We sell camera supports to people who film alone with mirrorless cameras, and they ask for steadier walking shots than a plain grip gives.
We need a three-axis handheld camera gimbal with its own folding tripod.

1. Carry cameras with lens from 0.4 to 2 kg, with the centre of mass up to 40 mm above the base. Follow at up to 360 degrees a second about each axis.
2. Pan without end. Roll 90 degrees to either side. Tilt from straight down to straight up.
3. The user sets up any such camera by hand, without tools, lengthwise or upright. Nothing may come off if a setting is left unsecured.
4. One-handed use: the handle within 60 x 40 mm where the hand closes, and the whole within 1.2 kg including the tripod.
5. On its tripod, with a balanced 2 kg camera, it stands on a table that slopes 5 degrees.
6. Ten hours' running with a balanced camera. Charging by USB-C at 5 V.
7. No cable outside the gimbal between handle and camera mount. A USB-C outlet beside the camera for control.
8. The axes can be held still for carrying with the power off.
9. Interfaces: 1/4-20 UNC to the camera and under the handle; a camera plate with the common 38 mm dovetail, 45 degree flanks; a 21.2 mm NATO rail for accessories.
10. Dry use indoors and out; no rain rating.
11. 200,000 a year, at a works cost under 100 US dollars.
12. We are a camera-accessory maker. Machining hours are scarce, so spend them only on fits and threads. Assembly is by hand with screwdrivers and small presses. We don't wind motors.

## Design

**What the motors have to hold**

The payload decides less than its offset does. A 2 kg camera whose centre of mass lies 20 mm off an axis asks for 2 x 9.81 x 0.02 = 0.39 N m all the time. At 2 mm off it asks for 0.04 N m. So the user balances the camera on all three axes, and the motors only fight inertia and the last two millimetres. Counterweights could do the balancing, but 20 mm at 2 kg takes 400 g at 100 mm, a third of the mass I'm allowed. I use slides instead.

Geared motors would be smaller, but their play shows as a jump in the picture. I take direct drive. Three motor sizes would save some mass, but one size bought 600,000 times a year is cheaper, and the works cost has to stay under 100 dollars. So all three axes get the same frameless motor: stator 33 mm across and 9 long, 24 slots, 22 poles, 0.087 N m/A. At 1.26 A it gives 0.11 N m and at 2.3 A it gives 0.2 N m. Peak current at 360 degrees a second needs 2.3 x 2.5 ohm + 0.087 x 6.3 rad/s = 6.3 V. One lithium cell can't supply that; two in series give 7.2 V.

**Keeping the screen in view**

A yoke that holds the camera on both sides shares the load, but it needs a second arm and bearing and makes mounting awkward. I carry the camera from one side. A level roll axis would put a 42 mm motor straight behind the camera's screen. I let the axis rise 32 degrees toward the camera, so the roll housing's mouth sits 119.5 x sin 32 = 63 mm below the point where roll and tilt axes meet.

The price is paid in the roll bearings. They stand 10.3 mm apart, and the camera hangs 137 mm from the rear one. With the axis level, 2 kg puts 19.6 x 137 / 10.3 = 261 N on the front bearing. With the moving arms I estimate 330 N. The F6800 bearing is rated at 840 N static, and its 10 mm bore leaves room for a hollow shaft with a 6.6 mm way for the harness.

**Six slides that hold under a finger**

Pan arm and roll arm slide 35 and 43 mm in their hubs. The camera mount adds 59.5 mm of depth, 38.5 mm of height, and two plate slides of 17.5 and 28 mm. The long arms are 24 x 9 mm with 45 degree flanks, held by a steel wedge under an M4 screw and a 30 mm lever. A firm pull of 0.4 N m gives about 0.4 / (0.2 x 0.004) = 500 N in the screw. Some 40% of it reaches the wedge's toe, and friction of 0.15 on two faces then holds about 60 N. Camera and moving arms weigh under 30 N. The vertical arm's longer wedge gets only 27% to its toe and holds about 40 N, against under 25 N of camera and mount.

Five levers sit on hexagons with twelve-point eyes, so assembly can set each one in 30 degree steps to lie along its arm, rail or plate when tight. The height lever has room to turn and is pressed on. Turned right out, it would drop with its screw, so a 3 mm steel pin in the horizontal arm's block keeps it to about 290 degrees. The camera screw's slot alone would need a coin, so a ring folds out from under its head and stands 6.5 mm out of the plate for the fingers. In lengthwise shooting, sprung catches stop both plates and the horizontal arm from leaving when a clamp is loose. The vertical arm has the same dovetail groove as the horizontal one, so the lower plate moves across for upright shooting. That groove is closed at its foot, but has no catch at the top.

**Where the machining hours go**

At this volume one minute of machining per gimbal costs 3,300 hours a year. Milling the arms from bar is out. I die-cast each long arm in A380 in one piece with its motor housing, which also saves a joint. These castings have draft, and 0.35 mm of stock where bearings and stator sit; only those seats, the threads and one pin's hole are cut. One clamp hub serves pan and roll.

Pieces of constant section are sawn from 6063 extrusions: the vertical arm, both plates and the accessory rail. Most of their grooves and flanks come from the die; milling adds local cuts and the jaws that lie across the section. Most of those cuts are neither fits nor threads, so the extrusions are bought ready cut, and the motor shafts and base socket ready turned. Small steel wedges, catches and lock sliders are metal injection moulded. The grip is two PA6-GF30 shells joined by four screws. Their walls are 2.4 mm, or 1.4 mm under the flush rubber skins, which are 1 mm thick.

An arm with an open cable channel twists easily. I close it behind the slide with a bonded, screwed cast cover; I estimate a torsion constant of 3,300 mm4 closed against 380 open, still to be tested. The stretch that runs through the hub has to stay open.

**Current for an endless pan**

The pack holds 7.2 x 2.45 = 17.6 Wh. At an average 1.7 W that is 10.4 hours, but a 2 kg camera 2 mm off takes (0.04 / 0.087)² x 2.5 = 0.53 W each in roll and tilt, and five boards at 3.3 V and 0.05 A take 0.83 W. That makes 1.9 W, or 9.3 hours, before the screen. Cells end to end would raise the camera by about 65 mm, so they lie side by side, fore and aft, and set the handle's oval.

A loose lead would limit pan, so the harness passes through a 6.5 mm slip ring in the pan shaft. Supply and ground take two 2 A ways each, which gives 4 A. The controller holds the three motors together under 3 A, so two can't both draw their full 2 A peak. From a pack run down to 6 V the camera's outlet takes another 0.4 x 7.2 / 6 = 0.48 A, and with 0.2 A for the boards that makes 3.7 A. With 3.8 A for the motors it would be 4.5 A. The limit is to be tested. Five AWG 28 cores then run under the covers and through the roll and tilt shafts to a sensor board beside the camera, which also carries the USB-C outlet. A driver board lies behind each motor, so only power and one serial bus travel.

**Stops, locks and legs**

A steel plate closes each motor housing. Its tooth stops roll and tilt, and its four holes take a hand lock every 90 degrees. There are no brakes. The worst case is pan, with the grip carried level and 2 kg left at the wrong end of every slide: 35 mm from the pan arm and up to 96 mm from the mount in one direction, 60.5 mm across it, or 144 mm out of balance. The lock then sees 2.8 N m, or about 180 N at its 15.8 mm radius. Over 1.4 mm that bends its 3 mm nose with 95 MPa, and it presses on the 1 mm plate with 60 MPa; both steels yield far above that.

The tripod's feet stand 92.4 mm from the centre, so the tipping line is 46.2 mm away. Even with all the mass at the camera's 298.5 mm, it tips at atan(46.2 / 298.5) = 8.8 degrees. The brass socket under the grip is blind, so that no tripod screw reaches the cells.

**Putting it together**

Each motor is built into its housing first. Pack, key board and pan motor lie in the left shell, the right one closes over them, and the control head is plugged in and swung on. The arms slide into their hubs with channels and motor backs open; the leads are laid and plugged, and then the covers go on. Each clamp screw is run down before its lever is fitted. Motor caps, skins and sleeve are taped on and peel off for repair; the arm covers are bonded and don't.

**Check against the brief**

1. Payload: bearings and balanced torque are met on paper. The camera seat drops to 39.9 mm below the axes, and the plates' own weight lets a 2 kg camera sit a few millimetres higher, so 40 mm is met. 360 degrees a second at peak torque has the voltage at the pack's nominal 7.2 V, but not once the pack falls under 6.3 V; with a full load it is to be tested.
2. Pan is met. Roll is missed on one side: with cameras over about 0.4 kg the arm's rubber sleeve meets the pan arm at 65 degrees, and a front-heavy 2 kg can touch the pan hub from 50. The other side reaches 90 unless the roll arm is slid in 26 mm or more, where its end cap meets the pan arm from 67. Tilt is met except with the mount far back and at its lowest, where the horizontal arm's block meets the sleeve 10 to 25 degrees down. Roll is caught because the roll motor sits low over the pan arm, tilt because the roll arm cranks inward close behind the mount. The pan arm must carry the roll motor higher, and the roll arm must run further back before its crank, until roll and tilt clear at every slide setting; how far has to be worked out, and may cost mass, bearing load and tripod stability.
3. Setting by hand: met. Nothing coming off: met lengthwise, missed upright, where a loose lower plate can leave the top of the vertical arm's groove if the gimbal is turned over. That groove needs a sprung catch at its top. The arm is only 4.2 mm thick behind the groove there, with the tilt rail and its wedge against it, and a wide camera needs the room in front, so where the catch and its button go has to be worked out. Balance when upright is to be tested.
4. Handle: met, 52.1 x 33.6 mm at its thickest. Mass: met at the 978 g budget. Summing the pieces gives an estimate of 1,074 g, which must be weighed but also passes.
5. Tripod: met, 8.8 degrees.
6. Ten hours: missed, 9.3 with 2 kg balanced to 2 mm. The pack needs cells of more capacity, and the running time is then to be tested. USB-C charging: met.
7. No cable outside, and a camera outlet: met. The harness stays within the arms, but up to 24 mm of its channel lies open underneath, beside the roll hub.
8. Locks: met, but set by hand one at a time.
9. Interfaces: met.
10. Dry use: met with shielded bearings and a 0.4 mm running gap. Rain can get in.
11. Cost: not costed, so the 100 dollars aren't shown; every piece has to be priced before release. One motor for three axes, arms cast with their housings, the shared hub and one lever in four places serve it.
12. Machining: missed by 13 holes, otherwise met by buying. Our own hours go on fits and threads, except for 13 screw holes drilled in hubs, tilt box and arm covers, which the dies must core instead; the motor shafts and base socket come ready turned, and the extrusions ready cut. What that adds to the works cost has to be worked out. Motors are bought. Hand assembly: met with screwdrivers, small presses and adhesive, if the boards come with their switches, joystick and encoder soldered on.

**An upright camera can still slide off**

The model that follows has neither the catch at the top of the vertical arm's groove nor long arms that let roll and tilt clear at every slide setting. Both hold up release, as do the pack, the holes still to be cored and the works cost.

design.py (build123d, millimetres) builds the pieces and their assembly, and ends with product, the parts list, where each made piece names the folder of its shop programs. Its other words: bodies: what moves as one, the first standing still; joins: how the copies of a body hold; joints: a tree, each at 0 in the pose drawn; flexible: thin and springy; stops: copies that meet at the end of a range; followers: pushed along until they touch; springs: their two ends; cables: drawn only; order: each copy with the way it comes from, and how far; show: about six seconds of the product at work; in_place: wound, tied or threaded where it sits; yearly: how many are made in a year; spec: the ratings, loads, sizes and flows of such a product; turn: leaves its place by turning; drives: what moves each axis; tools: tool points with their payload. Part 1 of 4:

FILE: design.py
"""Three-axis handheld camera gimbal on its folding tripod."""
import math
from bisect import bisect
from functools import cache
from itertools import accumulate

from build123d import *


# ---- Axes and pose
TRIPOD_TURN = 17  # first leg, from +X
GRIP_TURN = -28  # the grip's front, from +X
BASE = 36  # underside of the grip
TOP = 182  # top of the pan housing
CROSS = (13.5, 0, 298.5)  # where the roll and tilt axes meet
RISE = 32  # roll axis above level
PITCH = 25  # camera mount above level
ROLL_SEAM = 119.5  # mouth of the roll housing, behind the tilt axis
TILT_SEAM = 87.3  # mouth of the tilt housing, beside the roll axis
ROLL_RANGE, TILT_RANGE = (-95, 240), (-110, 210)  # the long way of roll takes the tilt motor over the top
DRAFT = 1.5
SHUT_OFF = 3.5  # lean of the faces on which the halves of a mould meet
COARSE = {1.6: 0.35, 2: 0.4, 2.5: 0.45, 3: 0.5, 4: 0.7, 5: 0.8, 6.35: 1.27}  # 6.35: 1/4-20 UNC
PIN_PRESS = 0.02  # pins' holes are reamed this much under size
UNC = 6.35  # 1/4-20 UNC tripod thread, ISO 1222
SPRING_D, SPRING_WIRE, SPRING_FREE, SPRING_L = 3.2, 0.35, 11, 8.5  # of the trigger and the three catches

# ---- Motors: z = 0 is the housing's mouth, +z the output side
DRUM_R, TILT_DRUM_R = 21, 23.2
DRUM_L, TILT_DRUM_L = 20.5, 22
DRUM_DRAFT = 0.8
RUN_GAP = 0.4
ROOM_R = 19.4  # round the rotor
REAR_R, TILT_REAR_R = 19.3, 20.9  # round the driver board
FLOOR_TOP, FLOOR_UNDER = -14.3, -16.7
SLEEVE_D, SLEEVE_TOP, SLEEVE_END = 21.6, -5.7, -19
LEAD_IN = 0.3  # at both ends of the bearing bore
STOCK = 0.35  # left on cast faces that are machined
PLATE_T, PLATE_R, PLATE_HOLE_R = 1, 19.2, 12.7
TAB_W, TAB_R, TAB_ANGLES = 4, 20.1, (60, 180, 300)
TOOTH_W, TOOTH_R, TOOTH_ANGLE = 2.3, 10.2, 45
STOP_R, STOP_D, STOP_L = 11.2, 2.5, 5
LOCK_R, LOCK_D, LOCK_NOSE_D, LOCK_HOLE_D, LOCK_TRAVEL = 15.8, 4, 3, 3.2, 1.7
LOCK_OUT = 5.2  # from the lock pin to the face that its slider lies on
ROTOR_TOP, ROTOR_T, ROTOR_D, ROTOR_END, POLES = -1.4, 0.8, 37.4, -13.2, 22
STATOR_D, STACK_TOP, STACK_L, END_TURNS, SLOTS, AIR_GAP = 33, -3.8, 9, 1.1, 24, 0.3
STATOR_TOOTH_W, YOKE_T, SHOE_T, BACK_IRON = 1.8, 1, 0.5, 1.1  # the back iron is the rotor's wall behind the magnets
SHAFT_D, SHAFT_BORE, SHAFT_END, SHAFT_PITCH, SHAFT_MOUTH = 10, 6.6, -22.7, 0.75, 0.4
JOURNAL_D = SHAFT_D - 0.02  # the inner rings slide while the nut sets the preload, and are then bonded
PILOT_D, PILOT_TOP = 9, 0.8
FLANGE_D, FLANGE_T, SHOULDER_D = 17.6, 2, 12
RELIEF_D, RELIEF_TOP, RELIEF_W = 8.9, -19, 1.2
BOLT_R, BOLT_ANGLES, BOLT_SEAT = 6.8, (60, 180, 300), 1.7
BEARING_D, BEARING_W, BEARING_LIP_D, BEARING_LIP, INNER_RING_D = 19, 5, 21, 1, 12.8  # F6800-ZZ, 840 N static; 2 kg puts 330 N on the front one of the roll motor
BEARING_SEAT = BEARING_D - 0.01  # a light press
SHIM_T, NUT_T, NUT_D, MAGNET_D, MAGNET_T = 0.3, 2, 13, 18, 1.5
GROMMET_D, GROMMET_BORE, GROMMET_FOOT, GROMMET_LENGTHS = 6.3, 4, 0.5, (3, 4.5)
LINER_D, LINER_BORE, LINER_L, LINER_OUT = 6.7, 4.8, 3, 0.2  # the grommet in the rear mouth of a shaft
DRIVER_Z, DRIVER_T, DRIVER_R, DRIVER_HOLE_R = -21.3, 1, 17.7, 9.4
DRIVER_SCREW_R, DRIVER_SCREW_ANGLES = 15, (90, 210, 330)
DRIVER_NOTCH_W, DRIVER_NOTCH_X = 5.6, 13.4
LEAD_R, LEAD_ANGLE, LEAD_D = 16, 240, 2.6  # the phase leads' way through the floor
CAP_WALL, CAP_SEAM = 1.1, 0.3
RIM_NOTCHES, RIM_NOTCH_W = (148, 185), 2  # in the mouth of the tilt housing
CAP_FILLET = 1  # inside, between skirt and floor
ROLL_CAP_L, TILT_CAP_L, CAP_CHAMFER, CAP_DISH, CAP_INSET_R = 8.5, 5.2, 4.4, 1, 13.5
FLANGE_TOP = ROTOR_TOP - ROTOR_T
SHOULDER_Z = SLEEVE_TOP + BEARING_LIP
SHIM_TOP = SLEEVE_END - BEARING_LIP

# ---- Arms and their clamps
ARM_W, ARM_T, ARM_SIDE, ARM_LEAN = 24, 9, 5.5, 0.3
ARM_FLANK = ARM_W / 2 - ARM_LEAN + ARM_SIDE  # the 45 degree flanks are where y + height is this
ARM_END = 18.8  # beyond the hub's axis, as drawn
ARM_BACK, PAN_TRAVEL, ROLL_TRAVEL = 8, 27, 35  # each arm slides back until its end cap is between the jaws, and forward; 2 kg balances at -6 in pan
PAN_BEND_R, PAN_ROOT_T, BLEND_R = 15, 13, 6
ROLL_BASE_Z, ROLL_CRANK_X, ROLL_CRANK, ROLL_BEND_R = -10.7, 72.4, 35, (20, 17)
CHANNEL_W, CHANNEL_DEEP, CHANNEL_MOUTH = 16.8, 6.3, 2.4
LANE_W, LANE_WALL = 3, 2.1  # two ribs lead the harness along the slide, and keep it from the stop
COVER_W, COVER_T, COVER_SUNK, COVER_BACK = 20.8, 1.6, 0.05, 2  # a cover starts this far behind the end of the slide
SLIDE_PIN_D, STOP_RIB_Z, STOP_HEAD_D = 2, 2.3, 3.8  # a pin in the arm meets a screw's head on the hub
PAN_COVER_SCREWS = ((-50, 8), (-66, -8))  # from the hub's axis
ROLL_COVER_SCREWS = ((-13, 8), (3, -8))  # from the middle of the crank
HOOD_X, HOOD_W, HOOD_WALL, PAN_HOOD_H = 34.5, 10.5, 1.3, 1.8
END_CAP_L, END_SCREW_H, END_SCREW_SEAT = 8.5, 5.4, 3.7
SLEEVE_T, SLEEVE_FROM, SLEEVE_TO, SEAM_W = 1.2, 60, 57.5, 0.8
PANEL_X, PANEL_W, PANEL_DEEP = (-20, 17.4), 14, 0.4  # sunk in the sleeve, from the middle of the crank
TICK_W, TICK_DEEP, TICK_STEP = 0.5, 0.25, 5
ROLL_SCALE = (16, -34)
HUB_FLOOR, HUB_BOSS_D = 3.8, 18.8
HUB_LEDGE, HUB_SCREW_Y, HUB_JAW_Y, HUB_HOOK_Y = 3.5, 16.2, 8.9, 11
ARM_PLAY = 0.5  # on the side of the wedge, for a rail that is cast and painted
SLIDE_PLAY = 0.15  # in the grooves of the short arms
WEDGE_L, WEDGE_T, WEDGE_GAP = 14, 3.7, 0.5
LEVER_L, SHORT_LEVER_L, LEVER_T, LEVER_EYE_D, PADDLE_L, PADDLE_H = 30, 20, 3.2, 9.4, 7, 6.4
LEVER_LIFT, LEVER_SUNK = 0.2, 0.6  # above the face that its screw bears on; the seat in each side of its eye
CLAMP_HEAD_D, CLAMP_HEAD_H = 7, 2.8  # DIN 7984 M4
CLAMP_LENGTHS = (10, 8, 6.5)
HEX_AF, HEX_TOP, EYE_POINTS, EYE_PLAY = 5.5, 2.2, 12, 0.06  # a lever is lifted off its screw's hexagon and set again in steps of 30 degrees
TAKE_UP = 12  # a lever comes tight this far before it lies along its arm or plate, and can go 10 degrees or more past that
CAP_PRESS = 0.08  # height lever, stick cap and dial are this much tighter than what they sit on

# ---- Tilt box: z as in the tilt motor, +x to the rear
BOX_FRONT, BOX_REAR, BOX_H = -26.5, 67, 32
BOX_Z, BOX_RIM, BOX_WALL = 3.3, 14.1, 1.4
BOX_SCREWS = ((62, 3.5), (-21.5, -10))
BOX_PLUG_Y, BOX_PLUG_Z, BOX_PLUG_BOSS = -1.5, 9, 5  # the blanking screw in the rear end
RAIL_FACE, RAIL_LIP, RAIL_FLANK, RAIL_POCKET_W = 20.3, 1.2, 17.8, 22
TILT_LOCK = (math.sqrt(LOCK_R**2 - (BOX_H / 2 - LOCK_OUT) ** 2), LOCK_OUT - BOX_H / 2)
PAN_CLOCK, TILT_CLOCK = 0, RISE + math.degrees(math.asin(TILT_LOCK[1] / LOCK_R))  # the housing plates' lock holes; tilt locks with the camera level
SENSOR_Z, SENSOR_T, SENSOR_USB_Y = 7, 1, 1.5
SENSOR_END, SENSOR_SCREWS = 36, ((-11.5, 10.5), (-11.5, -3.5), (18, 10))
USB_W, USB_H, USB_R, USB_RISE = 9.6, 3.9, 1, 1.65  # opening round a USB-C socket
USB_SUNK, USB_REACH = 0.45, 3.675  # its mouth behind the wall's face, and ahead of its middle

# ---- Camera mount: x forward, y to the left, z up, from where roll and tilt axes meet
BAR_W = 18.5  # both short arms
GROOVE_W, GROOVE_DEEP, GROOVE_LAND = 8.4, 2.8, 0.5
UPRIGHT_X, UPRIGHT_IN, UPRIGHT_OUT = -11.7, -60, -71.6
UPRIGHT_END, UPRIGHT_TOP, UPRIGHT_TAB, UPRIGHT_JAW, TAB_CORNER = -65, 26, 34.5, -13.9, 5
UPRIGHT_CHAMFER, DEPTH_SCREW_Z = 1.5, 29
HEIGHT_SCALE = (-26, -56)
STOP_CAP_T, STOP_CAP_SCREW = 2, (5.9, -66.6)
ARM_CATCH_W, ARM_CATCH_H, ARM_CATCH_Y, ARM_CATCH_TRAVEL = 5.4, 4.4, (-6.5, 1.5), 1.7  # y from the vertical arm's inner face
ARM_BUTTON_D, ARM_BUTTON_Y, ARM_BUTTON_OUT, ARM_SPRING_Y, ARM_SPRING_Z = 4, -4.4, 2, -1.7, 2.7
HEIGHT_DROP = 14.5
BLOCK_X, BLOCK_Y, BLOCK_Z = (-24.5, 3.5), (-75.5, -56.5), (-56.5, -40)
BLOCK_PLAY, BLOCK_RELIEF = 0.08, 0.3
BLOCK_SCREW, TIP_D, TIP_L = (-66, -45.5), 3, 2
HEIGHT_STOP, HEIGHT_STOP_D, HEIGHT_STOP_L = (-59.5, -43), 3, 12  # a pin that keeps the height lever within one turn
BEAM_X, BEAM_TOP, BEAM_T, BEAM_END, BEAM_GROOVE_END = 5, -48, 10.5, 38, -20
BEAM_LUG, BEAM_LUG_H = (-7.4, 17.5), 4  # the safety catch's stop
LOWER_Y, LOWER_X, LOWER_W, LOWER_FLOOR, LOWER_H = 10.5, (-19, 22), 53, 12, 17.5
LOWER_CHANNEL, LOWER_CHANNEL_H = (-8.8, -5.9), 5.6
SILVER_AT, SILVER_SEAT, SILVER_ROOF = (0, 21), 4.1, 9.7
SILVER_CUTTER_D, SILVER_CUTTER_AT = 28, (-2, 29.7)
RED_AT, RED_SEAT, RED_WALL = (0, -22.3), 7.4, -17
TONGUE_END = 12.6  # leaves room for the slide nut
STOP_GROOVE_Y, STOP_GROOVE_W, STOP_GROOVE_END, STOP_GROOVE_Z, PLATE_PIN_D = 9.5, 4, -16, 7, 3
LOWER_POCKET = (-2, 19.5, -14.5, -5.5, 2)  # x, x, y, y, floor
CATCH_FRONT, CATCH_REAR_Z = (17.5, 8.5), 3.6
CATCH_D, CATCH_BORE, CATCH_BUTTON, CATCH_TAIL, CATCH_TRAVEL = 5, 5.2, 22, 4.7, 3  # lengths from the middle of the stop's way
CATCH_RAMP, CATCH_WAY, CATCH_NOTCH, CATCH_KEY = 30, 1.7, 1.2, 7.5
JAW_L, JAW_HEEL = 30, 1.3
ARCA_W, ARCA_LAND, ARCA_JAW = 38, 1.2, 16.6  # Arca-Swiss dovetail, 45 degree flanks
ARCA_FLANK = ARCA_W / 2 + ARCA_LAND
UPPER_X, UPPER_L, UPPER_T, UPPER_WEB = 0.5, 45, 10, 3.5
UPPER_SLOT, UPPER_SLOT_W, UPPER_ENTRY, UPPER_PIN_X = (-12, 15), 5, 15, -2.5
PAD_Y, PAD_W, PAD_T, PAD_SUNK = 11, 10, 1.2, 0.6

# ---- Grip: +x to the trigger, z from the floor
# z, rear, front, x of the widest line, half width, fullness behind, fullness in front
GRIP_ROWS = [(34, -31.5, 16, -5, 15.6, 2.5, 2.1), (39, -33.3, 18.2, -5, 16.8, 2.5, 2.1), (45, -33.5, 18.6, -5, 16.8, 2.5, 2.1),
             (50, -33.5, 16.6, -7, 16.2, 2.5, 2.2), (56, -33.5, 14, -9, 15.6, 2.6, 2.3), (66, -33.3, 13.2, -10, 15.5, 2.6, 2.4),
             (105, -33, 13.3, -10, 15.5, 2.6, 2.4), (114, -33, 14.2, -10, 15.5, 2.6, 2.4), (122, -33.5, 15, -10, 15.6, 2.6, 2.3),
             (130, -37, 15, -10, 16.5, 3, 2.2), (138, -41, 15, -10, 17.4, 3.6, 2.1), (145, -42, 15.8, -8, 17.8, 3.6, 2.1),
             (150, -42, 18.6, -4, 19.2, 2.7, 2), (155, -41, 21, -1, 21, 2.2, 2), (158, -40, 21.3, 0, 21.3, 2.1, 2), (164, -40, 21.3, 0, 21.3, 2.1, 2)]
SHELL_TOP, SHELL_WALL, SKIN_T, SKIN_GAP = TOP - DRUM_L, 2.4, 1, 0.2
SKIN_Z = (40, 120.5)
FLOOR_FILLET = 1.2  # inside, between wall and floor
STRIP_TOP, STRIP_FOOT = (-14, -10), (-8, -4)  # the bare strip between the skins
CHEEK = [(-9, 14), (-3.5, 17), (9, 14.2), (17, 9.5), (20, 4.5), (20.4, -1)]  # plan of the dial's housing
CHEEK_Z = (120.7, 125, 141.5, 148)
SHELL_SCREWS = ((-22, 43), (10.5, 43), (-22, 117.8), (3, 117.8))
PACK_X, PACK_L, PACK_W, PACK_Z, PACK_RIBS = -10, 37.6, 19.2, (46.6, 114.2), (57, 80, 103)  # two 18650 cells
SOCKET_D, SOCKET_L, SOCKET_AF, SOCKET_SEAT = 10, 9.5, 12, 38.5
SOCKET_DEEP, SOCKET_THREAD, SOCKET_ROOF_Z = 8.85, 6.9, 46.05  # blind and under a rib, so that no screw reaches the cells
BULKHEAD_FACE, BULKHEAD_X, BULKHEAD_SCREW = -23.85, -21.7, (11, 156.5)
PILLAR_X, PILLAR_Z, SPINDLE_Z = 16.2, 157, 156
SLIP_D, SLIP_L, SLIP_TOP, SPINDLE_D = 6.5, 13.5, -6, 3
DIAL_X, DIAL_D, DIAL_Z, DIAL_RIBS = 9, 25, (135.8, 144.8), 48
DIAL_WINDOW_X, DIAL_WINDOW_Y, DIAL_GAP = 8.3, 14, 0.45  # the window's upright edge on the cheek; the gap above and below the dial at the parting
KEYBOARD_Z, KEYBOARD_T, KEYBOARD_X, KEYBOARD_W, KEYBOARD_EARS = 133.5, 1, (-9, 15), 16, (-3, 6, 9.7)
TRIGGER_W, TRIGGER_PIVOT, TRIGGER_SWING = 12, (17.5, 131.8), 15
TRIGGER_FACE = [(17.5, 133.4), (20.6, 133.1), (22.8, 127.5), (27.5, 124), (26.8, 122.6), (17.5, 122)]
TRIGGER_SWITCH_Z, SPRING_Z, SPRING_X = 129.5, 125, (11, 11 + SPRING_L)
EAR_X, EAR_Y, EAR_Z = (15, 16.4), (4.4, 7.6), (125.6, 127.6)  # the trigger rests with two ears on the shells
HEAD_FACE, HEAD_RIM, HEAD_WALL, HEAD_HALF = -37, -24, 1.7, 17.6
HEAD_RIM_LINE = [(17.6, TOP, 5), (-17.6, TOP, 5), (-17.6, 138, 20), (-14, 121.5, 3), (14.2, 121.5, 3), (17.6, 128.5, 8)]
HEAD_FACE_LINE = [(17.2, TOP - 0.4, 4.6), (-17.2, TOP - 0.4, 4.6), (-17.2, 136, 12), (-10.5, 123.8, 6), (12, 123.8, 6), (17.2, 130, 7)]
SCREEN_W, SCREEN_Z, SCREEN_T = 32, (144.8, 180.4), 2.2
STICK_AT, STICK_D, KEYS_AT, KEY_D, POWER_AT = (7.5, 134), 15.4, ((-10.8, 138.8), (-6.6, 130.3)), 7.6, (-23, 145.5)
POWER_EAR_R, BEZEL_H = 5.8, 0.5
KEY_H, KEY_FLANGE_D, KEY_FLANGE_T = 3.3, 8.8, 0.75  # the flange lies behind the wall
HOOK_X, HOOK_W, HOOK_Z = (-30.2, -28.8), 6, (120, 124)  # under the control head's chin
HEAD_SCREW, HEAD_SCREW_Y, HEAD_USB_Z = (-30, 175.9), 17.1, 164
USB_LANE_W, USB_LANE_WALL = 10.6, 1.2
MAIN_X, MAIN_T, MAIN_SCREWS = -31.4, 1.6, ((11, 169.5), (-3, 170), (11.6, 143.3), (-4.4, 143.3), (-0.4, 128.6))
MAIN_LINE = [(14.2, 173, 1), (-15.5, 173, 1), (-15.5, 157), (-15.3, 155), (-15.3, 137, 4), (-9.5, 126.5, 3), (9.7, 126.5, 3), (14.2, 131.5, 4)]
NATO_W, NATO_L, NATO_T, NATO_AT, NATO_SCREWS = 21.2, 18, 5, (-15.5, 171.3), (-4.5, 4.5)  # NATO rail, STANAG 4694

# ---- Tripod
TRIPOD_D, TRIPOD_FOOT_D, TRIPOD_Z, TRIPOD_BAND = 33, 26.5, (13, 35.4), 29.5
TOP_PAD_D, TOP_PAD_T = 28, 1
HINGE_R, HINGE_D, SLOT_W, TONGUE_W, EYE_R = 9.5, 3, 8.2, 7.6, 4.5
LEG_L, LEG_W, LEG_SHOULDER, LEG_UNDER, LEG_DROP, LEG_WALL = 95, 24.8, 12, -2, 12, 2.6
LEG_RIBS, LEG_RIB_SUNK, LEG_FILLET = (30, 46, 62), 0.4, 0.8
LEG_PAD = (15.5, 92.5, 21)  # from, to, width
FOOT_X, FOOT_D, FOOT_TIP_D, FOOT_H, FOOT_SEAT = 85.5, 10, 8.4, 3, -0.6
WASHER_T = 0.5
STUD_L, STUD_OUT = 15.9, 5


def sin(degrees):
    return math.sin(math.radians(degrees))


def cos(degrees):
    return math.cos(math.radians(degrees))


def tan(degrees):
    return math.tan(math.radians(degrees))


def polar(radius, angle):
    return radius * cos(angle), radius * sin(angle)


HINGE_Z = (FOOT_X + FOOT_TIP_D / 2) * sin(LEG_DROP) + (FOOT_H - FOOT_SEAT) * cos(LEG_DROP)

# ---- Frames
GRIP = Rot(0, 0, GRIP_TURN)
TRIPOD = Rot(0, 0, TRIPOD_TURN)
ROLL = Pos(CROSS) * Rot(0, -RISE, 0)
MOUNT = Pos(CROSS) * Rot(0, -PITCH, 0)
PAN_HOUSING = GRIP * Pos(0, 0, TOP)
ROLL_HOUSING = ROLL * Location(Plane((-ROLL_SEAM, 0, 0), (0, 0, -1), (1, 0, 0)))
TILT_HOUSING = ROLL * Location(Plane((0, -TILT_SEAM, 0), (-1, 0, 0), (0, 1, 0)))
PAN_HUB = Pos(0, 0, TOP)
ROLL_HUB = ROLL_HOUSING * Rot(0, 0, 90)
TILT_HUB = MOUNT * Location(Plane((0, -TILT_SEAM, 0), (-1, 0, 0), (0, 1, 0)))
# An arm's rail: x along its slide, z up from its base, the origin on the hub's axis
PAN_RAIL = ROLL_HOUSING.inverse() * PAN_HUB * Pos(0, 0, HUB_FLOOR)
ROLL_RAIL = TILT_HOUSING.inverse() * ROLL_HUB * Pos(0, 0, HUB_FLOOR)
# An arm's base line (x, z, bend radius), from its motor to its free end
PAN_CORNER_X = PAN_RAIL.position.X - (PAN_RAIL.position.Z + DRUM_L) * tan(RISE)
PAN_PATH = [(0, -DRUM_L), (PAN_CORNER_X, -DRUM_L, PAN_BEND_R), (PAN_RAIL.position.X + ARM_END * sin(RISE), PAN_RAIL.position.Z + ARM_END * cos(RISE))]
ROLL_RAIL_X = ROLL_SEAM - HUB_FLOOR
ROLL_CORNER_Z = ROLL_BASE_Z + (ROLL_RAIL_X - ROLL_CRANK_X) * tan(ROLL_CRANK)
ROLL_PATH = [(0, ROLL_BASE_Z), (ROLL_CRANK_X, ROLL_BASE_Z, ROLL_BEND_R[0]), (ROLL_RAIL_X, ROLL_CORNER_Z, ROLL_BEND_R[1]), (ROLL_RAIL_X, TILT_SEAM + ARM_END)]
CRANK = Pos((ROLL_CRANK_X + ROLL_RAIL_X) / 2, 0, (ROLL_BASE_Z + ROLL_CORNER_Z) / 2) * Rot(0, -ROLL_CRANK, 0)
ROLL_STOP_ANGLE = TOOTH_ANGLE + (ROLL_RANGE[1] + ROLL_RANGE[0] - 360) / 2 - 90
TILT_STOP_ANGLE = TOOTH_ANGLE + TILT_CLOCK - RISE + (TILT_RANGE[1] + TILT_RANGE[0] + 360) / 2
STOP_SCREW = polar(BOLT_R, BOLT_ANGLES[2])
UPRIGHT_FLOOR = RAIL_FACE - TILT_SEAM
LOWER = MOUNT * Pos(BEAM_X, LOWER_Y, BEAM_TOP)
UPPER = MOUNT * Pos(UPPER_X, LOWER_Y, BEAM_TOP + LOWER_FLOOR)
ALONG_X = Plane((0, 0, 0), (0, 1, 0), (1, 0, 0))  # sketches in y and z
UP = (Align.CENTER, Align.CENTER, Align.MIN)


# ---- Sketches and features that several pieces use
def trace_corners(corners, closed=True):
    """Lines and arcs through corners (x, y) or (x, y, radius)."""
    points, stops = [Vector(c[0], c[1]) for c in corners], []
    for k, corner in enumerate(corners):
        here = points[k]
        if len(corner) < 3 or not corner[2]:
            stops.append((here,))
            continue
        back, on = (points[k - 1] - here).normalized(), (points[(k + 1) % len(points)] - here).normalized()
        half = back.get_angle(on) / 2
        reach, middle = corner[2] / tan(half), (back + on).normalized() * (corner[2] / sin(half) - corner[2])
        stops.append((here + back * reach, here + middle, here + on * reach))
    edges = []
    for k, stop in enumerate(stops):
        if len(stop) == 3:
            edges.append(Edge.make_three_point_arc(*stop))
        following = stops[(k + 1) % len(stops)][0]
        if (closed or k < len(stops) - 1) and (following - stop[-1]).length > 1e-6:
            edges.append(Edge.make_line(stop[-1], following))
    return Wire(edges)


def outline(*corners):
    """A sketch through corners (x, y) or (x, y, radius); it faces +Z."""
    turning = sum(a[0] * b[1] - a[1] * b[0] for a, b in zip(corners, corners[1:] + corners[:1]))
    return Face(trace_corners(corners if turning > 0 else corners[::-1]))


def mirrored(*corners):
    """Corners, and their mirror images about x = 0."""
    return [*corners, *((-c[0], *c[1:]) for c in corners[::-1])]


def oblong(x0, x1, y0, y1, radius=0):
    return outline((x0, y0, radius), (x1, y0, radius), (x1, y1, radius), (x0, y1, radius))


def disc(diameter, x=0, y=0):
    return Pos(x, y) * Face(Wire.make_circle(diameter / 2))


def inset(corners, by):
    """The corners of a convex outline, moved inward."""
    turning = math.copysign(1, sum(a[0] * b[1] - a[1] * b[0] for a, b in zip(corners, corners[1:] + corners[:1])))
    points, moved = [Vector(c[0], c[1]) for c in corners], []
    for k, corner in enumerate(corners):
        a, b = ((q - p).normalized().cross(Vector(0, 0, -turning)) for p, q in ((points[k - 1], points[k]), (points[k], points[(k + 1) % len(points)])))
        point = points[k] + (a + b) * (by / (1 + a.dot(b)))
        moved.append((point.X, point.Y, max(corner[2] - by, 0.6)) if len(corner) > 2 else (point.X, point.Y))
    return moved


def half_section(*corners):
    """Corners (radius, z), ready to revolve about Z."""
    return Plane.XZ * outline(*corners)


def rod(at, along, diameter, length, end_diameter=None):
    """A cylinder or cone that starts at a point."""
    plane = Plane(at, z_dir=along)
    if end_diameter is None:
        return Solid.make_cylinder(diameter / 2, length, plane)
    return Solid.make_cone(diameter / 2, end_diameter / 2, length, plane)


def brick(x0, x1, y0, y1, z0, z1):
    return Solid.make_box(x1 - x0, y1 - y0, z1 - z0, Plane((x0, y0, z0)))


def drafted(sketch, z0, z1, draft=DRAFT):
    """A sketch at z0, drawn to z1 and narrowing on the way."""
    face = Pos(0, 0, z0) * (sketch if z1 > z0 else -sketch)
    return Solid.extrude_taper(face, (0, 0, z1 - z0), draft)


def across(corners, y0, y1):
    """A profile in x and z, drawn from y0 to y1."""
    return Solid.extrude(Pos(0, y0, 0) * (Plane.XZ * outline(*corners)), (0, y1 - y0, 0))


def lengthwise(corners, x0, x1):
    """A profile in y and z, drawn from x0 to x1."""
    return Solid.extrude(Pos(x0, 0, 0) * (ALONG_X * outline(*corners)), (x1 - x0, 0, 0))


def tapped(at, along, thread, deep, through=False, **more):
    """A tapped hole; deep is the thread's length. A left-hand one is only marked so, and takes a left-hand tap"""
    pitch = COARSE[thread]
    core = round((thread - pitch) * 20) / 20
    tap_depth = deep + 2 * pitch * through
    return dict(at=list(at), along=list(along), d=core, depth=round(tap_depth + 1.6 * pitch + 0.3 * core, 2), tap=thread, tap_depth=tap_depth, **more)


def drilled(at, along, diameter, deep, **more):
    """A plain hole; deep is the length at full diameter."""
    return dict(at=list(at), along=list(along), d=round(diameter, 2), depth=round(deep + 0.3 * diameter, 2), **more)


def reamed(at, along, diameter, deep):
    """A hole that a pin is pressed into."""
    return dict(at=list(at), along=list(along), d=round(diameter - 0.2, 1), depth=round(deep + 0.6, 2), ream=round(diameter - PIN_PRESS, 2))


def hole_solid(hole):
    """What drill, tap, reamer and countersink take away."""
    radius, point = hole["d"] / 2, hole["d"] / 2 / tan(59)
    cone = hole["depth"] - point * ("ream" not in hole)
    size = hole.get("tap", hole.get("ream", hole["d"])) / 2
    length = hole.get("tap_depth", cone)
    mouth = hole.get("countersink", 2 * size) / 2
    corners = [(0, -0.05), (mouth + 0.05 * (mouth > size), -0.05), (size, mouth - size), (size, length), (radius, length), (radius, cone), (0, cone + point)]
    corners = [c for k, c in enumerate(corners) if math.dist(c, corners[k - 1]) > 1e-6]
    return Plane(hole["at"], z_dir=hole["along"]) * Solid.revolve(half_section(*corners), 360, Axis.Z)


def holes(table):
    for hole in table:
        add(hole_solid(hole), mode=Mode.SUBTRACT)


def spot(frame, x=0, y=0, z=0):
    """A point of a frame."""
    return [round(v, 4) for v in (frame * Pos(x, y, z)).position]


def way(frame, x=0, y=0, z=0):
    """A direction of a frame."""
    return [round(v, 6) for v in (frame * Pos(x, y, z)).position - frame.position]


# ---- Motors
def rotor_room():
    """The room for stator and rotor, round the bearing sleeve as cast"""
    seat, bore = SLEEVE_D / 2 + STOCK, BEARING_D / 2 - STOCK
    return Solid.revolve(half_section((0, 1), (ROOM_R + 0.02, 1), (ROOM_R - 0.3, FLOOR_TOP, 0.8), (seat + 0.2, FLOOR_TOP, 0.8), (seat, SLEEVE_TOP + STOCK),
                                      (bore, SLEEVE_TOP + STOCK), (bore - 0.25, SLEEVE_END - 1), (0, SLEEVE_END - 1)), 360, Axis.Z)


def board_room(radius, length):
    """The room behind the floor, with the sleeve's end as cast and three bosses for the driver board"""
    sleeve, top = SLEEVE_D / 2 + STOCK, DRIVER_Z + DRIVER_T
    with BuildPart() as room:
        revolve(half_section((0, SLEEVE_END - STOCK), (sleeve, SLEEVE_END - STOCK), (sleeve + 0.2, FLOOR_UNDER, 1), (radius - 0.2, FLOOR_UNDER, 0.8),
                             (radius, -length), (radius, -length - 1), (0, -length - 1)), Axis.Z)
        for angle in DRIVER_SCREW_ANGLES:
            add(rod((*polar(DRIVER_SCREW_R, angle), top), (0, 0, 1), 3.6, FLOOR_UNDER - top + 0.4, 4.1), mode=Mode.SUBTRACT)
    return room.part


def motor_rooms(radius, length, clock):
    """All that the die cores out of a motor housing"""
    notch = Pos(0, 0, -PLATE_T) * Solid.extrude(oblong(ROOM_R - 1, TAB_R + 0.1, -TAB_W / 2 - 0.05, TAB_W / 2 + 0.05), (0, 0, 2))
    leads = rod((*polar(LEAD_R, LEAD_ANGLE), FLOOR_UNDER - 0.5), (0, 0, 1), LEAD_D, FLOOR_TOP - FLOOR_UNDER + 1)
    return [rotor_room(), board_room(radius, length), leads, *(Rot(0, 0, clock + angle) * notch for angle in TAB_ANGLES)]


def motor_seats():
    """The bearing bore with a lead-in and a shoulder at each end, and the stator's seat"""
    bore, seat, foot = BEARING_SEAT / 2, SLEEVE_D / 2, STACK_TOP - STACK_L
    return Solid.revolve(half_section((0, SLEEVE_END - 1), (seat + 0.7, SLEEVE_END - 1), (seat + 0.7, SLEEVE_END), (bore + LEAD_IN, SLEEVE_END), (bore, SLEEVE_END + LEAD_IN),
                                      (bore, SLEEVE_TOP - LEAD_IN), (bore + LEAD_IN, SLEEVE_TOP), (seat - LEAD_IN, SLEEVE_TOP), (seat, SLEEVE_TOP - LEAD_IN), (seat, foot),
                                      (seat + 2, foot), (seat + 2, 0), (0, 0)), 360, Axis.Z)


DRIVER_HOLES = [tapped((*polar(DRIVER_SCREW_R, a), DRIVER_Z + DRIVER_T), (0, 0, 1), 1.6, 3) for a in DRIVER_SCREW_ANGLES]
SHAFT_HOLES = [tapped((*polar(BOLT_R, a), FLANGE_TOP), (0, 0, -1), 2, FLANGE_T, through=True) for a in BOLT_ANGLES]


def make_motor_shaft():
    """Hollow and chamfered at both mouths, with a pilot for the hub, one journal for both bearings and M10 x 0.75 for the nut"""
    r, journal, pilot, bore = SHAFT_D / 2, JOURNAL_D / 2, PILOT_D / 2 - 0.02, SHAFT_BORE / 2
    with BuildPart() as shaft:
        revolve(half_section((bore, PILOT_TOP - SHAFT_MOUTH), (bore + SHAFT_MOUTH, PILOT_TOP), (pilot - 0.3, PILOT_TOP), (pilot, PILOT_TOP - 0.3), (pilot, FLANGE_TOP), (FLANGE_D / 2, FLANGE_TOP),
                             (FLANGE_D / 2, FLANGE_TOP - FLANGE_T), (SHOULDER_D / 2, FLANGE_TOP - FLANGE_T), (SHOULDER_D / 2, SHOULDER_Z), (journal, SHOULDER_Z),
                             (journal, RELIEF_TOP), (RELIEF_D / 2, RELIEF_TOP), (RELIEF_D / 2, RELIEF_TOP - RELIEF_W), (r, RELIEF_TOP - RELIEF_W),
                             (r, SHAFT_END + SHAFT_MOUTH), (r - SHAFT_MOUTH, SHAFT_END), (bore + SHAFT_MOUTH, SHAFT_END), (bore, SHAFT_END + SHAFT_MOUTH)), Axis.Z)
        holes(SHAFT_HOLES)
    return shaft.part


def plate_window():
    """The housing plate's centre hole, with the tooth that roll and tilt stop on."""
    return (disc(2 * PLATE_HOLE_R) - Rot(0, 0, TOOTH_ANGLE) * oblong(TOOTH_R, PLATE_HOLE_R + 1, -TOOTH_W / 2, TOOTH_W / 2, 0.5)).face()


def plate_rim():
    return (disc(2 * PLATE_R) + [Rot(0, 0, a) * oblong(PLATE_R - 2, TAB_R, -TAB_W / 2, TAB_W / 2, 0.5) for a in TAB_ANGLES]).face()


def make_housing_plate():
    """Closes a motor housing; three tabs key it, four holes take the lock"""
    with BuildPart() as plate:
        extrude(plate_rim(), PLATE_T, dir=(0, 0, 1))
        extrude(plate_window(), PLATE_T, dir=(0, 0, 1), mode=Mode.SUBTRACT)
        with PolarLocations(LOCK_R, 4):
            Hole(LOCK_HOLE_D / 2)
    return plate.part


def make_stator():
    """A wound stack of 24 teeth, of insulated electrical steel 0.2 thick"""
    yoke, shoe, half = SLEEVE_D / 2 + YOKE_T, STATOR_D / 2 - SHOE_T, STATOR_TOOTH_W / 2
    tooth = outline((yoke - 0.3, -half), (shoe, -half), (shoe, -1.6), (STATOR_D / 2 - 0.1, -1.6), (STATOR_D / 2, 0), (STATOR_D / 2 - 0.1, 1.6), (shoe, 1.6), (shoe, half), (yoke - 0.3, half))
    coil = outline((yoke + 0.3, -1.4), (shoe - 0.2, -1.8), (shoe - 0.2, 1.8), (yoke + 0.3, 1.4))
    with BuildPart() as stator:
        extrude(disc(2 * yoke) - disc(SLEEVE_D + 0.04), -STACK_L)
        extrude([Rot(0, 0, 360 * k / SLOTS) * tooth for k in range(SLOTS)], -STACK_L)
        extrude([Pos(0, 0, END_TURNS) * Rot(0, 0, 360 * k / SLOTS) * coil for k in range(SLOTS)], -STACK_L - 2 * END_TURNS)
    return stator.part


def make_rotor():
    """A steel cup with 22 magnets"""
    iron, face = ROTOR_D / 2 - BACK_IRON, STATOR_D / 2 + AIR_GAP
    with BuildPart() as rotor:
        revolve(half_section((PILOT_D / 2, ROTOR_TOP), (ROTOR_D / 2, ROTOR_TOP, 1), (ROTOR_D / 2, ROTOR_END), (iron, ROTOR_END), (iron, FLANGE_TOP), (PILOT_D / 2, FLANGE_TOP)), Axis.Z)
        extrude([Pos(0, 0, STACK_TOP) * Rot(0, 0, 360 * k / POLES) * oblong(face, iron + 0.1, -2, 2) for k in range(POLES)], -STACK_L)
        with PolarLocations(BOLT_R, 3, BOLT_ANGLES[0]):
            Hole(1.1)
    return rotor.part


def make_bearing_outer():
    """With its flange and shields; z = 0 is the flanged face."""
    shield, bore = INNER_RING_D / 2 + 0.05, BEARING_D / 2 - 1.1
    with BuildPart() as ring:
        revolve(half_section((shield, -0.2), (bore, -0.2), (bore, 0), (BEARING_LIP_D / 2, 0), (BEARING_LIP_D / 2, -BEARING_LIP), (BEARING_D / 2, -BEARING_LIP),
                             (BEARING_D / 2, -BEARING_W), (bore, -BEARING_W), (bore, 0.2 - BEARING_W), (shield, 0.2 - BEARING_W)), Axis.Z)
    return ring.part


def make_ring(outside, bore, height):
    """A plain ring that hangs from z = 0: inner race, shim, magnet, grommet."""
    with BuildPart() as ring:
        extrude(disc(outside) - disc(bore), -height)
    return ring.part


def make_shaft_nut():
    """Round and of brass, since it carries the ring magnet; two slots take the driver."""
    with BuildPart() as nut:
        extrude(disc(NUT_D - 0.04) - disc(SHAFT_D), -NUT_T)
        add(brick(-NUT_D, NUT_D, -0.8, 0.8, -NUT_T, 0.7 - NUT_T), mode=Mode.SUBTRACT)
    return nut.part


def make_driver_board():
    """A ring round the shaft's end, notched for the harness and the phase leads"""
    with BuildPart() as board:
        extrude(disc(2 * DRIVER_R) - disc(2 * DRIVER_HOLE_R), DRIVER_T)
        extrude(oblong(DRIVER_NOTCH_X, DRIVER_R + 2, -DRIVER_NOTCH_W / 2, DRIVER_NOTCH_W / 2, 1), DRIVER_T, mode=Mode.SUBTRACT)
        extrude(Rot(0, 0, LEAD_ANGLE) * oblong(LEAD_R - LEAD_D / 2, DRIVER_R + 2, -LEAD_D / 2, LEAD_D / 2, 1), DRIVER_T, mode=Mode.SUBTRACT)
        with Locations([polar(DRIVER_SCREW_R, a) for a in DRIVER_SCREW_ANGLES]):
            Hole(0.9)
    return board.part


def motor_cap(radius, spigot, length):
    """Chamfered, with a dish and a seam round its inset; z = 0 lies on the housing's rim."""
    edge, wall = radius - CAP_CHAMFER, CAP_WALL
    skirt = -length + CAP_CHAMFER * 0.85
    with BuildPart() as cap:
        revolve(half_section((0, CAP_DISH - length), (CAP_INSET_R - 0.8, CAP_DISH - length), (CAP_INSET_R - 0.6, CAP_DISH + CAP_SEAM - length),
                             (CAP_INSET_R - 0.15, CAP_DISH + CAP_SEAM - length), (CAP_INSET_R, CAP_DISH - length), (edge - 0.8, -length), (edge, -length), (radius + skirt * tan(1), skirt), (radius, 0),
                             (spigot, 0), (spigot - 0.03, 1.1), (spigot - 0.3, 1.4), (spigot - 1, 1.4), (spigot - 1.15, skirt - 0.2, CAP_FILLET),
                             (min(edge - 0.4, spigot - 2), wall - length, CAP_FILLET), (CAP_INSET_R, CAP_DISH + wall - length), (0, CAP_DISH + wall - length)), Axis.Z)
    return cap.part


def make_roll_cap():
    return motor_cap(DRUM_R + DRUM_L * tan(DRUM_DRAFT), REAR_R - 0.08, ROLL_CAP_L)


def make_tilt_cap():
    return motor_cap(TILT_DRUM_R - 0.1, TILT_REAR_R - 0.08, TILT_CAP_L)


LOCK_STEM = (LOCK_TRAVEL, 5.4)  # the slider's web, under and top
LOCK_RING_Z, LOCK_TOP = 9, 10.6
LOCK_SLOT_W = 1.9  # at its top, where it guides the web


def make_lock_slider():
    """Pin, web and ribbed thumb pad in one; drawn open, the pad toward -y."""
    r, groove = LOCK_D / 2 - 0.05, 1.2
    pad = -LOCK_OUT - 0.15
    with BuildPart() as slider:
        revolve(half_section((0, RUN_GAP), (LOCK_NOSE_D / 2 - 0.4, RUN_GAP), (LOCK_NOSE_D / 2, RUN_GAP + 0.4), (LOCK_NOSE_D / 2, 2.2), (r, 2.6), (r, LOCK_RING_Z - 0.65),
                             (groove, LOCK_RING_Z - 0.65), (groove, LOCK_RING_Z + 0.65), (r, LOCK_RING_Z + 0.65), (r, LOCK_TOP - 0.3), (r - 0.3, LOCK_TOP), (0, LOCK_TOP)), Axis.Z)
        add(brick(-0.8, 0.8, pad - 0.5, 0, *LOCK_STEM))
        ribs = [(pad - 2 - 0.5 * (k % 2), 2.4 + 0.8 * k) for k in range(7)]
        add(lengthwise([(pad, LOCK_TRAVEL), (pad - 1.4, LOCK_TRAVEL), *ribs, (pad - 1.4, 7.9), (pad, 7.9)], -2.6, 2.6))
    return slider.part


def lock_way():
    """The lock's bore and the slot for its web, from the underside."""
    half = LOCK_SLOT_W / 2 + LOCK_STEM[1] * tan(SHUT_OFF)
    return [rod((0, 0, 0), (0, 0, 1), LOCK_D - 0.5, LOCK_TOP + 0.1, LOCK_D - 0.9), drafted(oblong(-half, half, -LOCK_OUT - 1.5, 0), 0, LOCK_STEM[1], SHUT_OFF)]


def lock_bore(x, y):
    return dict(at=[x, y, RUN_GAP], along=[0, 0, 1], d=LOCK_D, depth=LOCK_TOP + 0.9)


def shaft_boss():
    return rod((0, 0, ROTOR_TOP), (0, 0, 1), HUB_BOSS_D, RUN_GAP - ROTOR_TOP + 0.1, HUB_BOSS_D + 0.3)


def shaft_seat(proud):
    """As cast: the harness hole, the pilot's bore with its stock, and the screws' seats"""
    seats = [rod((*polar(BOLT_R, a), BOLT_SEAT), (0, 0, 1), 4.1, 4, 4.4) for a in BOLT_ANGLES[: 3 - proud]]
    return [rod((0, 0, PILOT_TOP), (0, 0, 1), SHAFT_BORE - 0.6, 6, SHAFT_BORE), rod((0, 0, ROTOR_TOP), (0, 0, 1), PILOT_D - 2 * STOCK, PILOT_TOP + 0.2 - ROTOR_TOP, PILOT_D - 2 * STOCK - 0.2), *seats]


def pilot_bore():
    return Solid.revolve(half_section((0, ROTOR_TOP), (PILOT_D / 2 + 0.3, ROTOR_TOP), (PILOT_D / 2, ROTOR_TOP + 0.3), (PILOT_D / 2, PILOT_TOP + 0.2), (0, PILOT_TOP + 0.2)), 360, Axis.Z)


BOLT_HOLES = [drilled((*polar(BOLT_R, a), ROTOR_TOP), (0, 0, 1), 2.2, 6.5) for a in BOLT_ANGLES]
HUB_TOP, HUB_LOW_TOP = HUB_FLOOR + ARM_T, HUB_FLOOR + HUB_LEDGE + WEDGE_T
HUB_WAY = ARM_W / 2 + 0.2  # half the slideway's width
HUB_WAY_H = ARM_FLANK - HUB_WAY  # its height under the flanks
HUB_HOLES = [*BOLT_HOLES, lock_bore(0, -LOCK_R), tapped((0, HUB_SCREW_Y, HUB_FLOOR + HUB_LEDGE), (0, 0, -1), 4, HUB_FLOOR + HUB_LEDGE - RUN_GAP, through=True),
             reamed((*polar(STOP_R, ROLL_STOP_ANGLE), RUN_GAP), (0, 0, 1), STOP_D, 4)]


def hub_pockets():
    """Core pockets under both jaws"""
    return [drafted(disc(4.4, side * 7.6, y), 0, top, 2.5) for side in (1, -1) for y, top in ((-15.9, 10.5), (15.9, 5.6))]


@cache
def clamp_hub_casting():
    lean = tan(DRAFT) * ARM_T
    with BuildPart() as hub:
        revolve(half_section((0, RUN_GAP), (DRUM_R, RUN_GAP), (DRUM_R - 0.3, HUB_TOP, 0.6), (0, HUB_TOP)), Axis.Z)
        add(shaft_boss())
        add(lengthwise([(-HUB_JAW_Y, HUB_TOP), (lean - HUB_JAW_Y, HUB_FLOOR + STOCK), (HUB_HOOK_Y - lean, HUB_FLOOR + STOCK), (HUB_HOOK_Y, HUB_LOW_TOP), (25, HUB_LOW_TOP), (25, HUB_TOP)], -25, 25), mode=Mode.SUBTRACT)
        add(drafted(oblong(ARM_END - ARM_BACK - 0.2, 25, -HUB_WAY - 0.35, HUB_WAY + ARM_PLAY + 0.35, 0.8), HUB_TOP, HUB_FLOOR + STOCK, 3), mode=Mode.SUBTRACT)
        add(drafted(oblong(-WEDGE_L / 2 - 0.35, WEDGE_L / 2 + 0.35, 5, 25), HUB_LOW_TOP + 0.5, HUB_FLOOR + HUB_LEDGE, 3), mode=Mode.SUBTRACT)
        add([*shaft_seat(True), *hub_pockets(), *(Pos(0, -LOCK_R, 0) * s for s in lock_way())], mode=Mode.SUBTRACT)
    return hub.part


def make_clamp_hub():
    """The output of the pan and of the roll motor: a fixed jaw with the lock in it, a pocket for the wedge, and room for the end cap."""
    with BuildPart() as hub:
        add(clamp_hub_casting())
        add(lengthwise([(-HUB_WAY, HUB_FLOOR), (HUB_WAY + ARM_PLAY, HUB_FLOOR), (HUB_WAY + ARM_PLAY, HUB_FLOOR + HUB_WAY_H), (HUB_WAY + ARM_PLAY - 4, HUB_FLOOR + HUB_WAY_H + 4),
                        (4 - HUB_WAY, HUB_FLOOR + HUB_WAY_H + 4), (-HUB_WAY, HUB_FLOOR + HUB_WAY_H)], -25, 25), mode=Mode.SUBTRACT)
        add(pilot_bore(), mode=Mode.SUBTRACT)
        holes(HUB_HOLES)
    return hub.part


def wedge(flank, heel):
    """A toe clamp: z = 0 is the ledge that its heel stands on, the 45 degree toe is where y + z = -flank."""
    toe = -flank - WEDGE_T + 0.4
    with BuildPart() as part:
        add(lengthwise([(toe, WEDGE_T), (toe, WEDGE_T - 0.4), (-flank - WEDGE_GAP, WEDGE_GAP), (heel - 1.5, WEDGE_GAP), (heel - 1.2, 0), (heel, 0), (heel, WEDGE_T)], -WEDGE_L / 2, WEDGE_L / 2))
        add(drafted(oblong(-WEDGE_L / 2, WEDGE_L / 2, toe - 9, heel, heel - 1), WEDGE_T, -1, 0.8), mode=Mode.INTERSECT)
        add(rod((0, 0, -1), (0, 0, 1), 4.2, 6), mode=Mode.SUBTRACT)
    return part.part


def make_wedge():
    return wedge(HUB_SCREW_Y + HUB_LEDGE - ARM_FLANK, 3.9)


def make_long_wedge():
    return wedge(DEPTH_SCREW_Z - RAIL_FLANK, UPRIGHT_TAB - DEPTH_SCREW_Z)


def eye_star():
    """A lever's eye, like a ring spanner's."""
    flat = HEX_AF / 2 + EYE_PLAY
    return outline(*(polar(flat / cos(30 - k % 2 * 180 / EYE_POINTS), 180 * k / EYE_POINTS) for k in range(2 * EYE_POINTS)))


def lever(length, handle):
    """An eye, and a handle (corners in plan) that rises to a paddle."""
    paddle = length - PADDLE_L
    with BuildPart() as part:
        add(drafted(outline(*handle), 0, PADDLE_H))
        add(across([(-5, LEVER_T), (paddle - 2.5, LEVER_T, 2), (paddle + 0.7, PADDLE_H, 2), (length - 1.3, PADDLE_H), (length + 0.3, PADDLE_H - 1.6), (length + 0.3, 9), (-5, 9)], -6, 6), mode=Mode.SUBTRACT)
        add(drafted(disc(LEVER_EYE_D), 0, LEVER_T))
    return part.part


def make_lever():
    """Its handle runs out of the eye's rim; the eye has twelve points, and a seat on each side for the collar or the lever screw."""
    paddle, rim = LEVER_L - PADDLE_L, 0.1 - LEVER_EYE_D / 2
    handle = [(0, rim), (LEVER_L, rim, 1.2), (LEVER_L, rim + 3.8, 1.2), (paddle, rim + 3.8), (paddle - 3, rim + 3), (6.5, rim + 3.6, 5), (3, 2.5), (0, 2.5)]
    with BuildPart() as part:
        add(lever(LEVER_L, handle))
        extrude(eye_star(), LEVER_T, mode=Mode.SUBTRACT)
        add([rod((0, 0, z), (0, 0, 1), CLAMP_HEAD_D + 0.3, LEVER_SUNK) for z in (0, LEVER_T - LEVER_SUNK)], mode=Mode.SUBTRACT)
    return part.part


def make_red_lever():
    with BuildPart() as part:
        add(make_lever())
        mirror(about=Plane.XZ, mode=Mode.REPLACE)
    return part.part


def make_short_lever():
    """Pressed on its screw, since it has room to turn; a pin in the horizontal arm keeps it within one turn."""
    paddle = SHORT_LEVER_L - PADDLE_L
    half = [(2, 3), (9, 2.1, 8), (paddle - 3, 1.5), (paddle, 1.9), (SHORT_LEVER_L, 1.9, 1.2)]
    with BuildPart() as part:
        add(lever(SHORT_LEVER_L, [*half, *((c[0], -c[1], *c[2:]) for c in half[::-1])]))
        add(rod((0, 0, -1), (0, 0, 1), CLAMP_HEAD_D - CAP_PRESS, 6), mode=Mode.SUBTRACT)
    return part.part


COLLAR_T = LEVER_LIFT + LEVER_SUNK
CLAMP_SCREW_HOLES = [tapped((0, 0, HEX_TOP), (0, 0, -1), 2, 2.6)]


def make_clamp_screw(length):
    """M4, with a collar, a hexagon and a thread for the lever screw; z = 0 bears on the work"""
    with BuildPart() as screw:
        revolve(half_section((0, COLLAR_T), (CLAMP_HEAD_D / 2, COLLAR_T), (CLAMP_HEAD_D / 2, 0), *shank(4, length)), Axis.Z)
        extrude(hexagon(HEX_AF, COLLAR_T), HEX_TOP - COLLAR_T)
        holes(CLAMP_SCREW_HOLES)
    return screw.part


# ---- Pan housing and the two long arms
def drum(radius, length, widest):
    """A motor housing's outside: radius at its mouth, widest at the parting."""
    most = radius - widest * tan(DRUM_DRAFT)
    rear = [(most - (length + widest) * tan(DRUM_DRAFT), -length)] if length + widest > 0 else []
    return Solid.revolve(half_section((0, 0), (radius - 0.3, 0), (radius, -0.3), (most, widest), *rear, (0, -length)), 360, Axis.Z)

PAN_FOOT_R = DRUM_R + DRUM_L * tan(DRUM_DRAFT)
SIDE_RAIL = Pos(NATO_AT[0], DRUM_R + (TOP - NATO_AT[1]) * tan(DRUM_DRAFT), NATO_AT[1] - TOP) * Rot(DRUM_DRAFT - 90, 0, 0)
PAN_HOUSING_HOLES = [
    *DRIVER_HOLES,
    *(tapped((BULKHEAD_X, side * BULKHEAD_SCREW[0], BULKHEAD_SCREW[1] - TOP), (1, 0, 0), 2.5, 4, through=True) for side in (1, -1)),
    *(tapped((HEAD_SCREW[0], side * 15.5, HEAD_SCREW[1] - TOP), (0, -side, 0), 2, 2.5, through=True) for side in (1, -1)),
    *(tapped(spot(SIDE_RAIL, x), way(SIDE_RAIL, z=-1), 2.5, 3.7) for x in NATO_SCREWS),
    reamed((PILLAR_X, -2.4, PILLAR_Z - TOP), (0, 1, 0), 2, 5),
]


def rear_pockets():
    """Core the housing's rear corners, behind the control head"""
    corners = [(9.7, -18.3, 0.9), (15.8, -18.3, 0.9), (15.8, -9.8, 0.9), (12.8, -9.8, 0.5), (12.8, -2, 0.9), (9.7, -2, 0.9)]
    return [Location(ALONG_X) * drafted(outline(*((side * y, z, r) for y, z, r in corners)), HEAD_RIM - 0.2, HEAD_RIM + 5.4, 3) for side in (1, -1)]


def side_pocket():
    """Under the side rail"""
    return SIDE_RAIL * drafted(oblong(-1.9, 1.9, -6.4, 6.4, 1.2), 0.5, -4.8, 3)


@cache
def pan_housing_casting():
    """A drum that runs back into the control head, with two ears for that, and two lugs and a pillar for the shells."""
    r, half = PAN_FOOT_R, HEAD_HALF + 0.1
    with BuildPart() as housing:
        with BuildSketch() as plan:
            with BuildLine():
                ThreePointArc((0, -r), (r, 0), (0, r))
                Polyline((0, r), (HEAD_RIM - 3, r), (HEAD_RIM - 3, 0.9 - half))
                TangentArc((0, -r), (HEAD_RIM - 3, 0.9 - half), tangent=(-1, 0))
            make_face()
        add(drafted(plan.face() if plan.face().normal_at().Z > 0 else -plan.face(), -DRUM_L, 0, DRUM_DRAFT))
        add(brick(HEAD_RIM - 5, HEAD_RIM, -30, 30, -30, 1), mode=Mode.SUBTRACT)
        for side in (1, -1):
            y, z = side * 14.3, HEAD_SCREW[1] - TOP
            add(Location(ALONG_X) * drafted(oblong(y - 1.35, y + 1.35, z - 2.6, z + 2.6, 1.2), HEAD_RIM + 0.5, HEAD_SCREW[0] - 2.8, 1))
            y = side * BULKHEAD_SCREW[0]
            add(drafted(oblong(BULKHEAD_X - 0.1, BULKHEAD_X + 4.1, y - 3.1, y + 3.1, 1), 0.5 - DRUM_L, BULKHEAD_SCREW[1] - TOP - 3.2, 1))
        add([*rear_pockets(), side_pocket()], mode=Mode.SUBTRACT)
        add(motor_rooms(REAR_R, DRUM_L, PAN_CLOCK), mode=Mode.SUBTRACT)
        add(drafted(oblong(DRIVER_NOTCH_X + 0.3, 18.7, -2.5, 2.5, 1), FLOOR_UNDER + 0.1, PILLAR_Z - TOP - 2.3, 1))
        add(drafted(oblong(17, REAR_R + 0.5, -2.2, 2.2), FLOOR_UNDER + 0.1, -DRUM_L, 1))
    return housing.part


def make_pan_housing():
    with BuildPart() as housing:
        add(pan_housing_casting())
        add(motor_seats(), mode=Mode.SUBTRACT)
        holes(PAN_HOUSING_HOLES)
    return housing.part


def arm_corners(thick=ARM_T):
    """An arm's section: drafted sides and two 45 degree flanks for the clamp."""
    grown = thick - ARM_T
    return mirrored((ARM_W / 2, 0), (ARM_W / 2 - ARM_LEAN, ARM_SIDE + grown), (ARM_FLANK - ARM_T, thick))


def swept(section, path, start=0, short=0):
    """A section (across, up) carried along an arm's base line, from x = start to short of its end."""
    end, before = Vector(*path[-1]), Vector(*path[-2][:2])
    end -= (end - before).normalized() * short
    line = Plane.XZ * trace_corners([(start, path[0][1]), *path[1:-1], (end.X, end.Y)], closed=False)
    face, pieces = Pos(start, 0, path[0][1]) * (ALONG_X * section), []
    for edge in line.edges():
        if edge.geom_type == GeomType.LINE:
            pieces.append(Solid.extrude(face, edge @ 1 - edge @ 0))
            face = Pos(edge @ 1 - edge @ 0) * face
        else:
            bend, angle = Axis(edge.arc_center, (0, -1, 0)), math.degrees(edge.length / edge.radius)
            pieces.append(Solid.revolve(face, angle, bend))
            face = face.rotate(bend, angle)
    return pieces[0].fuse(*pieces[1:]).solid()


def boss_in_channel(x, y, top, half):
    """For a cover screw or the stop pin; its ramp lets the core draw out"""
    return Solid.make_loft([(Pos(x, y, top) * oblong(-2.5, 2.5, -half, half)).outer_wire(), (Pos(x, y, CHANNEL_DEEP + 0.3) * oblong(-3.5, 12.5, -half - 0.3, half + 0.3)).outer_wire()], True)


def stop_pin_x(travel):
    return STOP_SCREW[0] - (STOP_HEAD_D + SLIDE_PIN_D) / 2 - travel


def lane_rib(side, travel):
    """One wall of the harness's lane"""
    y = sorted((side * LANE_W / 2, side * (LANE_W / 2 + LANE_WALL)))
    return drafted(oblong(-travel - COVER_BACK + 0.4, 26, *y), 0.2, CHANNEL_DEEP + 0.3, -2.5)


def channel(path, rail, travel, frame, screws, radius):
    """The harness channel in an arm's base: open and ribbed along the slide, rebated for the cover behind it"""
    w, c, base, nose = CHANNEL_W / 2, COVER_W / 2 + 0.1, path[0][1], ARM_BACK + 1.3
    with BuildPart() as room:
        add(swept(outline(*mirrored((w + 0.1, -1), (w - 0.6, CHANNEL_DEEP, 1))), path, 12, -1))
        add(swept(outline(*mirrored((c + 0.15, -1), (c, COVER_T))), path, 12, ARM_END + travel + COVER_BACK))
        add(rail * across([(nose, CHANNEL_DEEP + 0.3), (nose + 2.2, CHANNEL_MOUTH), (25, CHANNEL_MOUTH), (25, CHANNEL_DEEP + 0.3)], -10, 10), mode=Mode.SUBTRACT)
        add([rail * lane_rib(side, travel) for side in (1, -1)], mode=Mode.SUBTRACT)
        add(rail * boss_in_channel(stop_pin_x(travel), STOP_SCREW[1], STOP_RIB_Z, 2.8), mode=Mode.SUBTRACT)
        add([frame * boss_in_channel(x, y, COVER_T, 1.9) for x, y in screws], mode=Mode.SUBTRACT)
        add(rod((0, 0, base - 2), (0, 0, 1), 2 * radius, 10, 2 * radius + 1), mode=Mode.SUBTRACT)
    return room.part


def blends(radius, base, high):
    """Where an arm's sides run into its motor's housing."""
    side, r = ARM_W / 2 - 0.15, radius - 0.15
    centre = Vector(math.sqrt((r + BLEND_R) ** 2 - (side + BLEND_R) ** 2), side + BLEND_R)
    rim = centre.normalized() * r
    plan = outline(*((x, s * y) for s in (1, -1) for x, y in [(rim.X - 1.5, rim.Y - 1), (rim.X, rim.Y), (centre.X, side)][::s]))
    return drafted((plan - [disc(2 * BLEND_R + 0.02, centre.X, s * centre.Y) for s in (1, -1)]).face(), base, base + high, 3)


def harness_notch(radius, length):
    """From the channel through the housing's rim"""
    return drafted(oblong(radius - 5, radius + 1.5, -2, 2), -length - 1, FLOOR_UNDER, 2)


def end_hole(rail):
    return tapped(spot(rail, ARM_END, 0, END_SCREW_H), way(rail, -1), 2.5, 5)


def stop_hole(rail, travel):
    return reamed(spot(rail, stop_pin_x(travel), STOP_SCREW[1], STOP_RIB_Z), way(rail, z=1), SLIDE_PIN_D, 4)


def cover_threads(frame, screws):
    return [tapped(spot(frame, x, y, COVER_T), way(frame, z=1), 1.6, 3.3) for x, y in screws]


def cover_holes(screws):
    return [drilled((x, y, COVER_SUNK), (0, 0, 1), 1.8, COVER_T + 0.4, countersink=3.7) for x, y in screws]
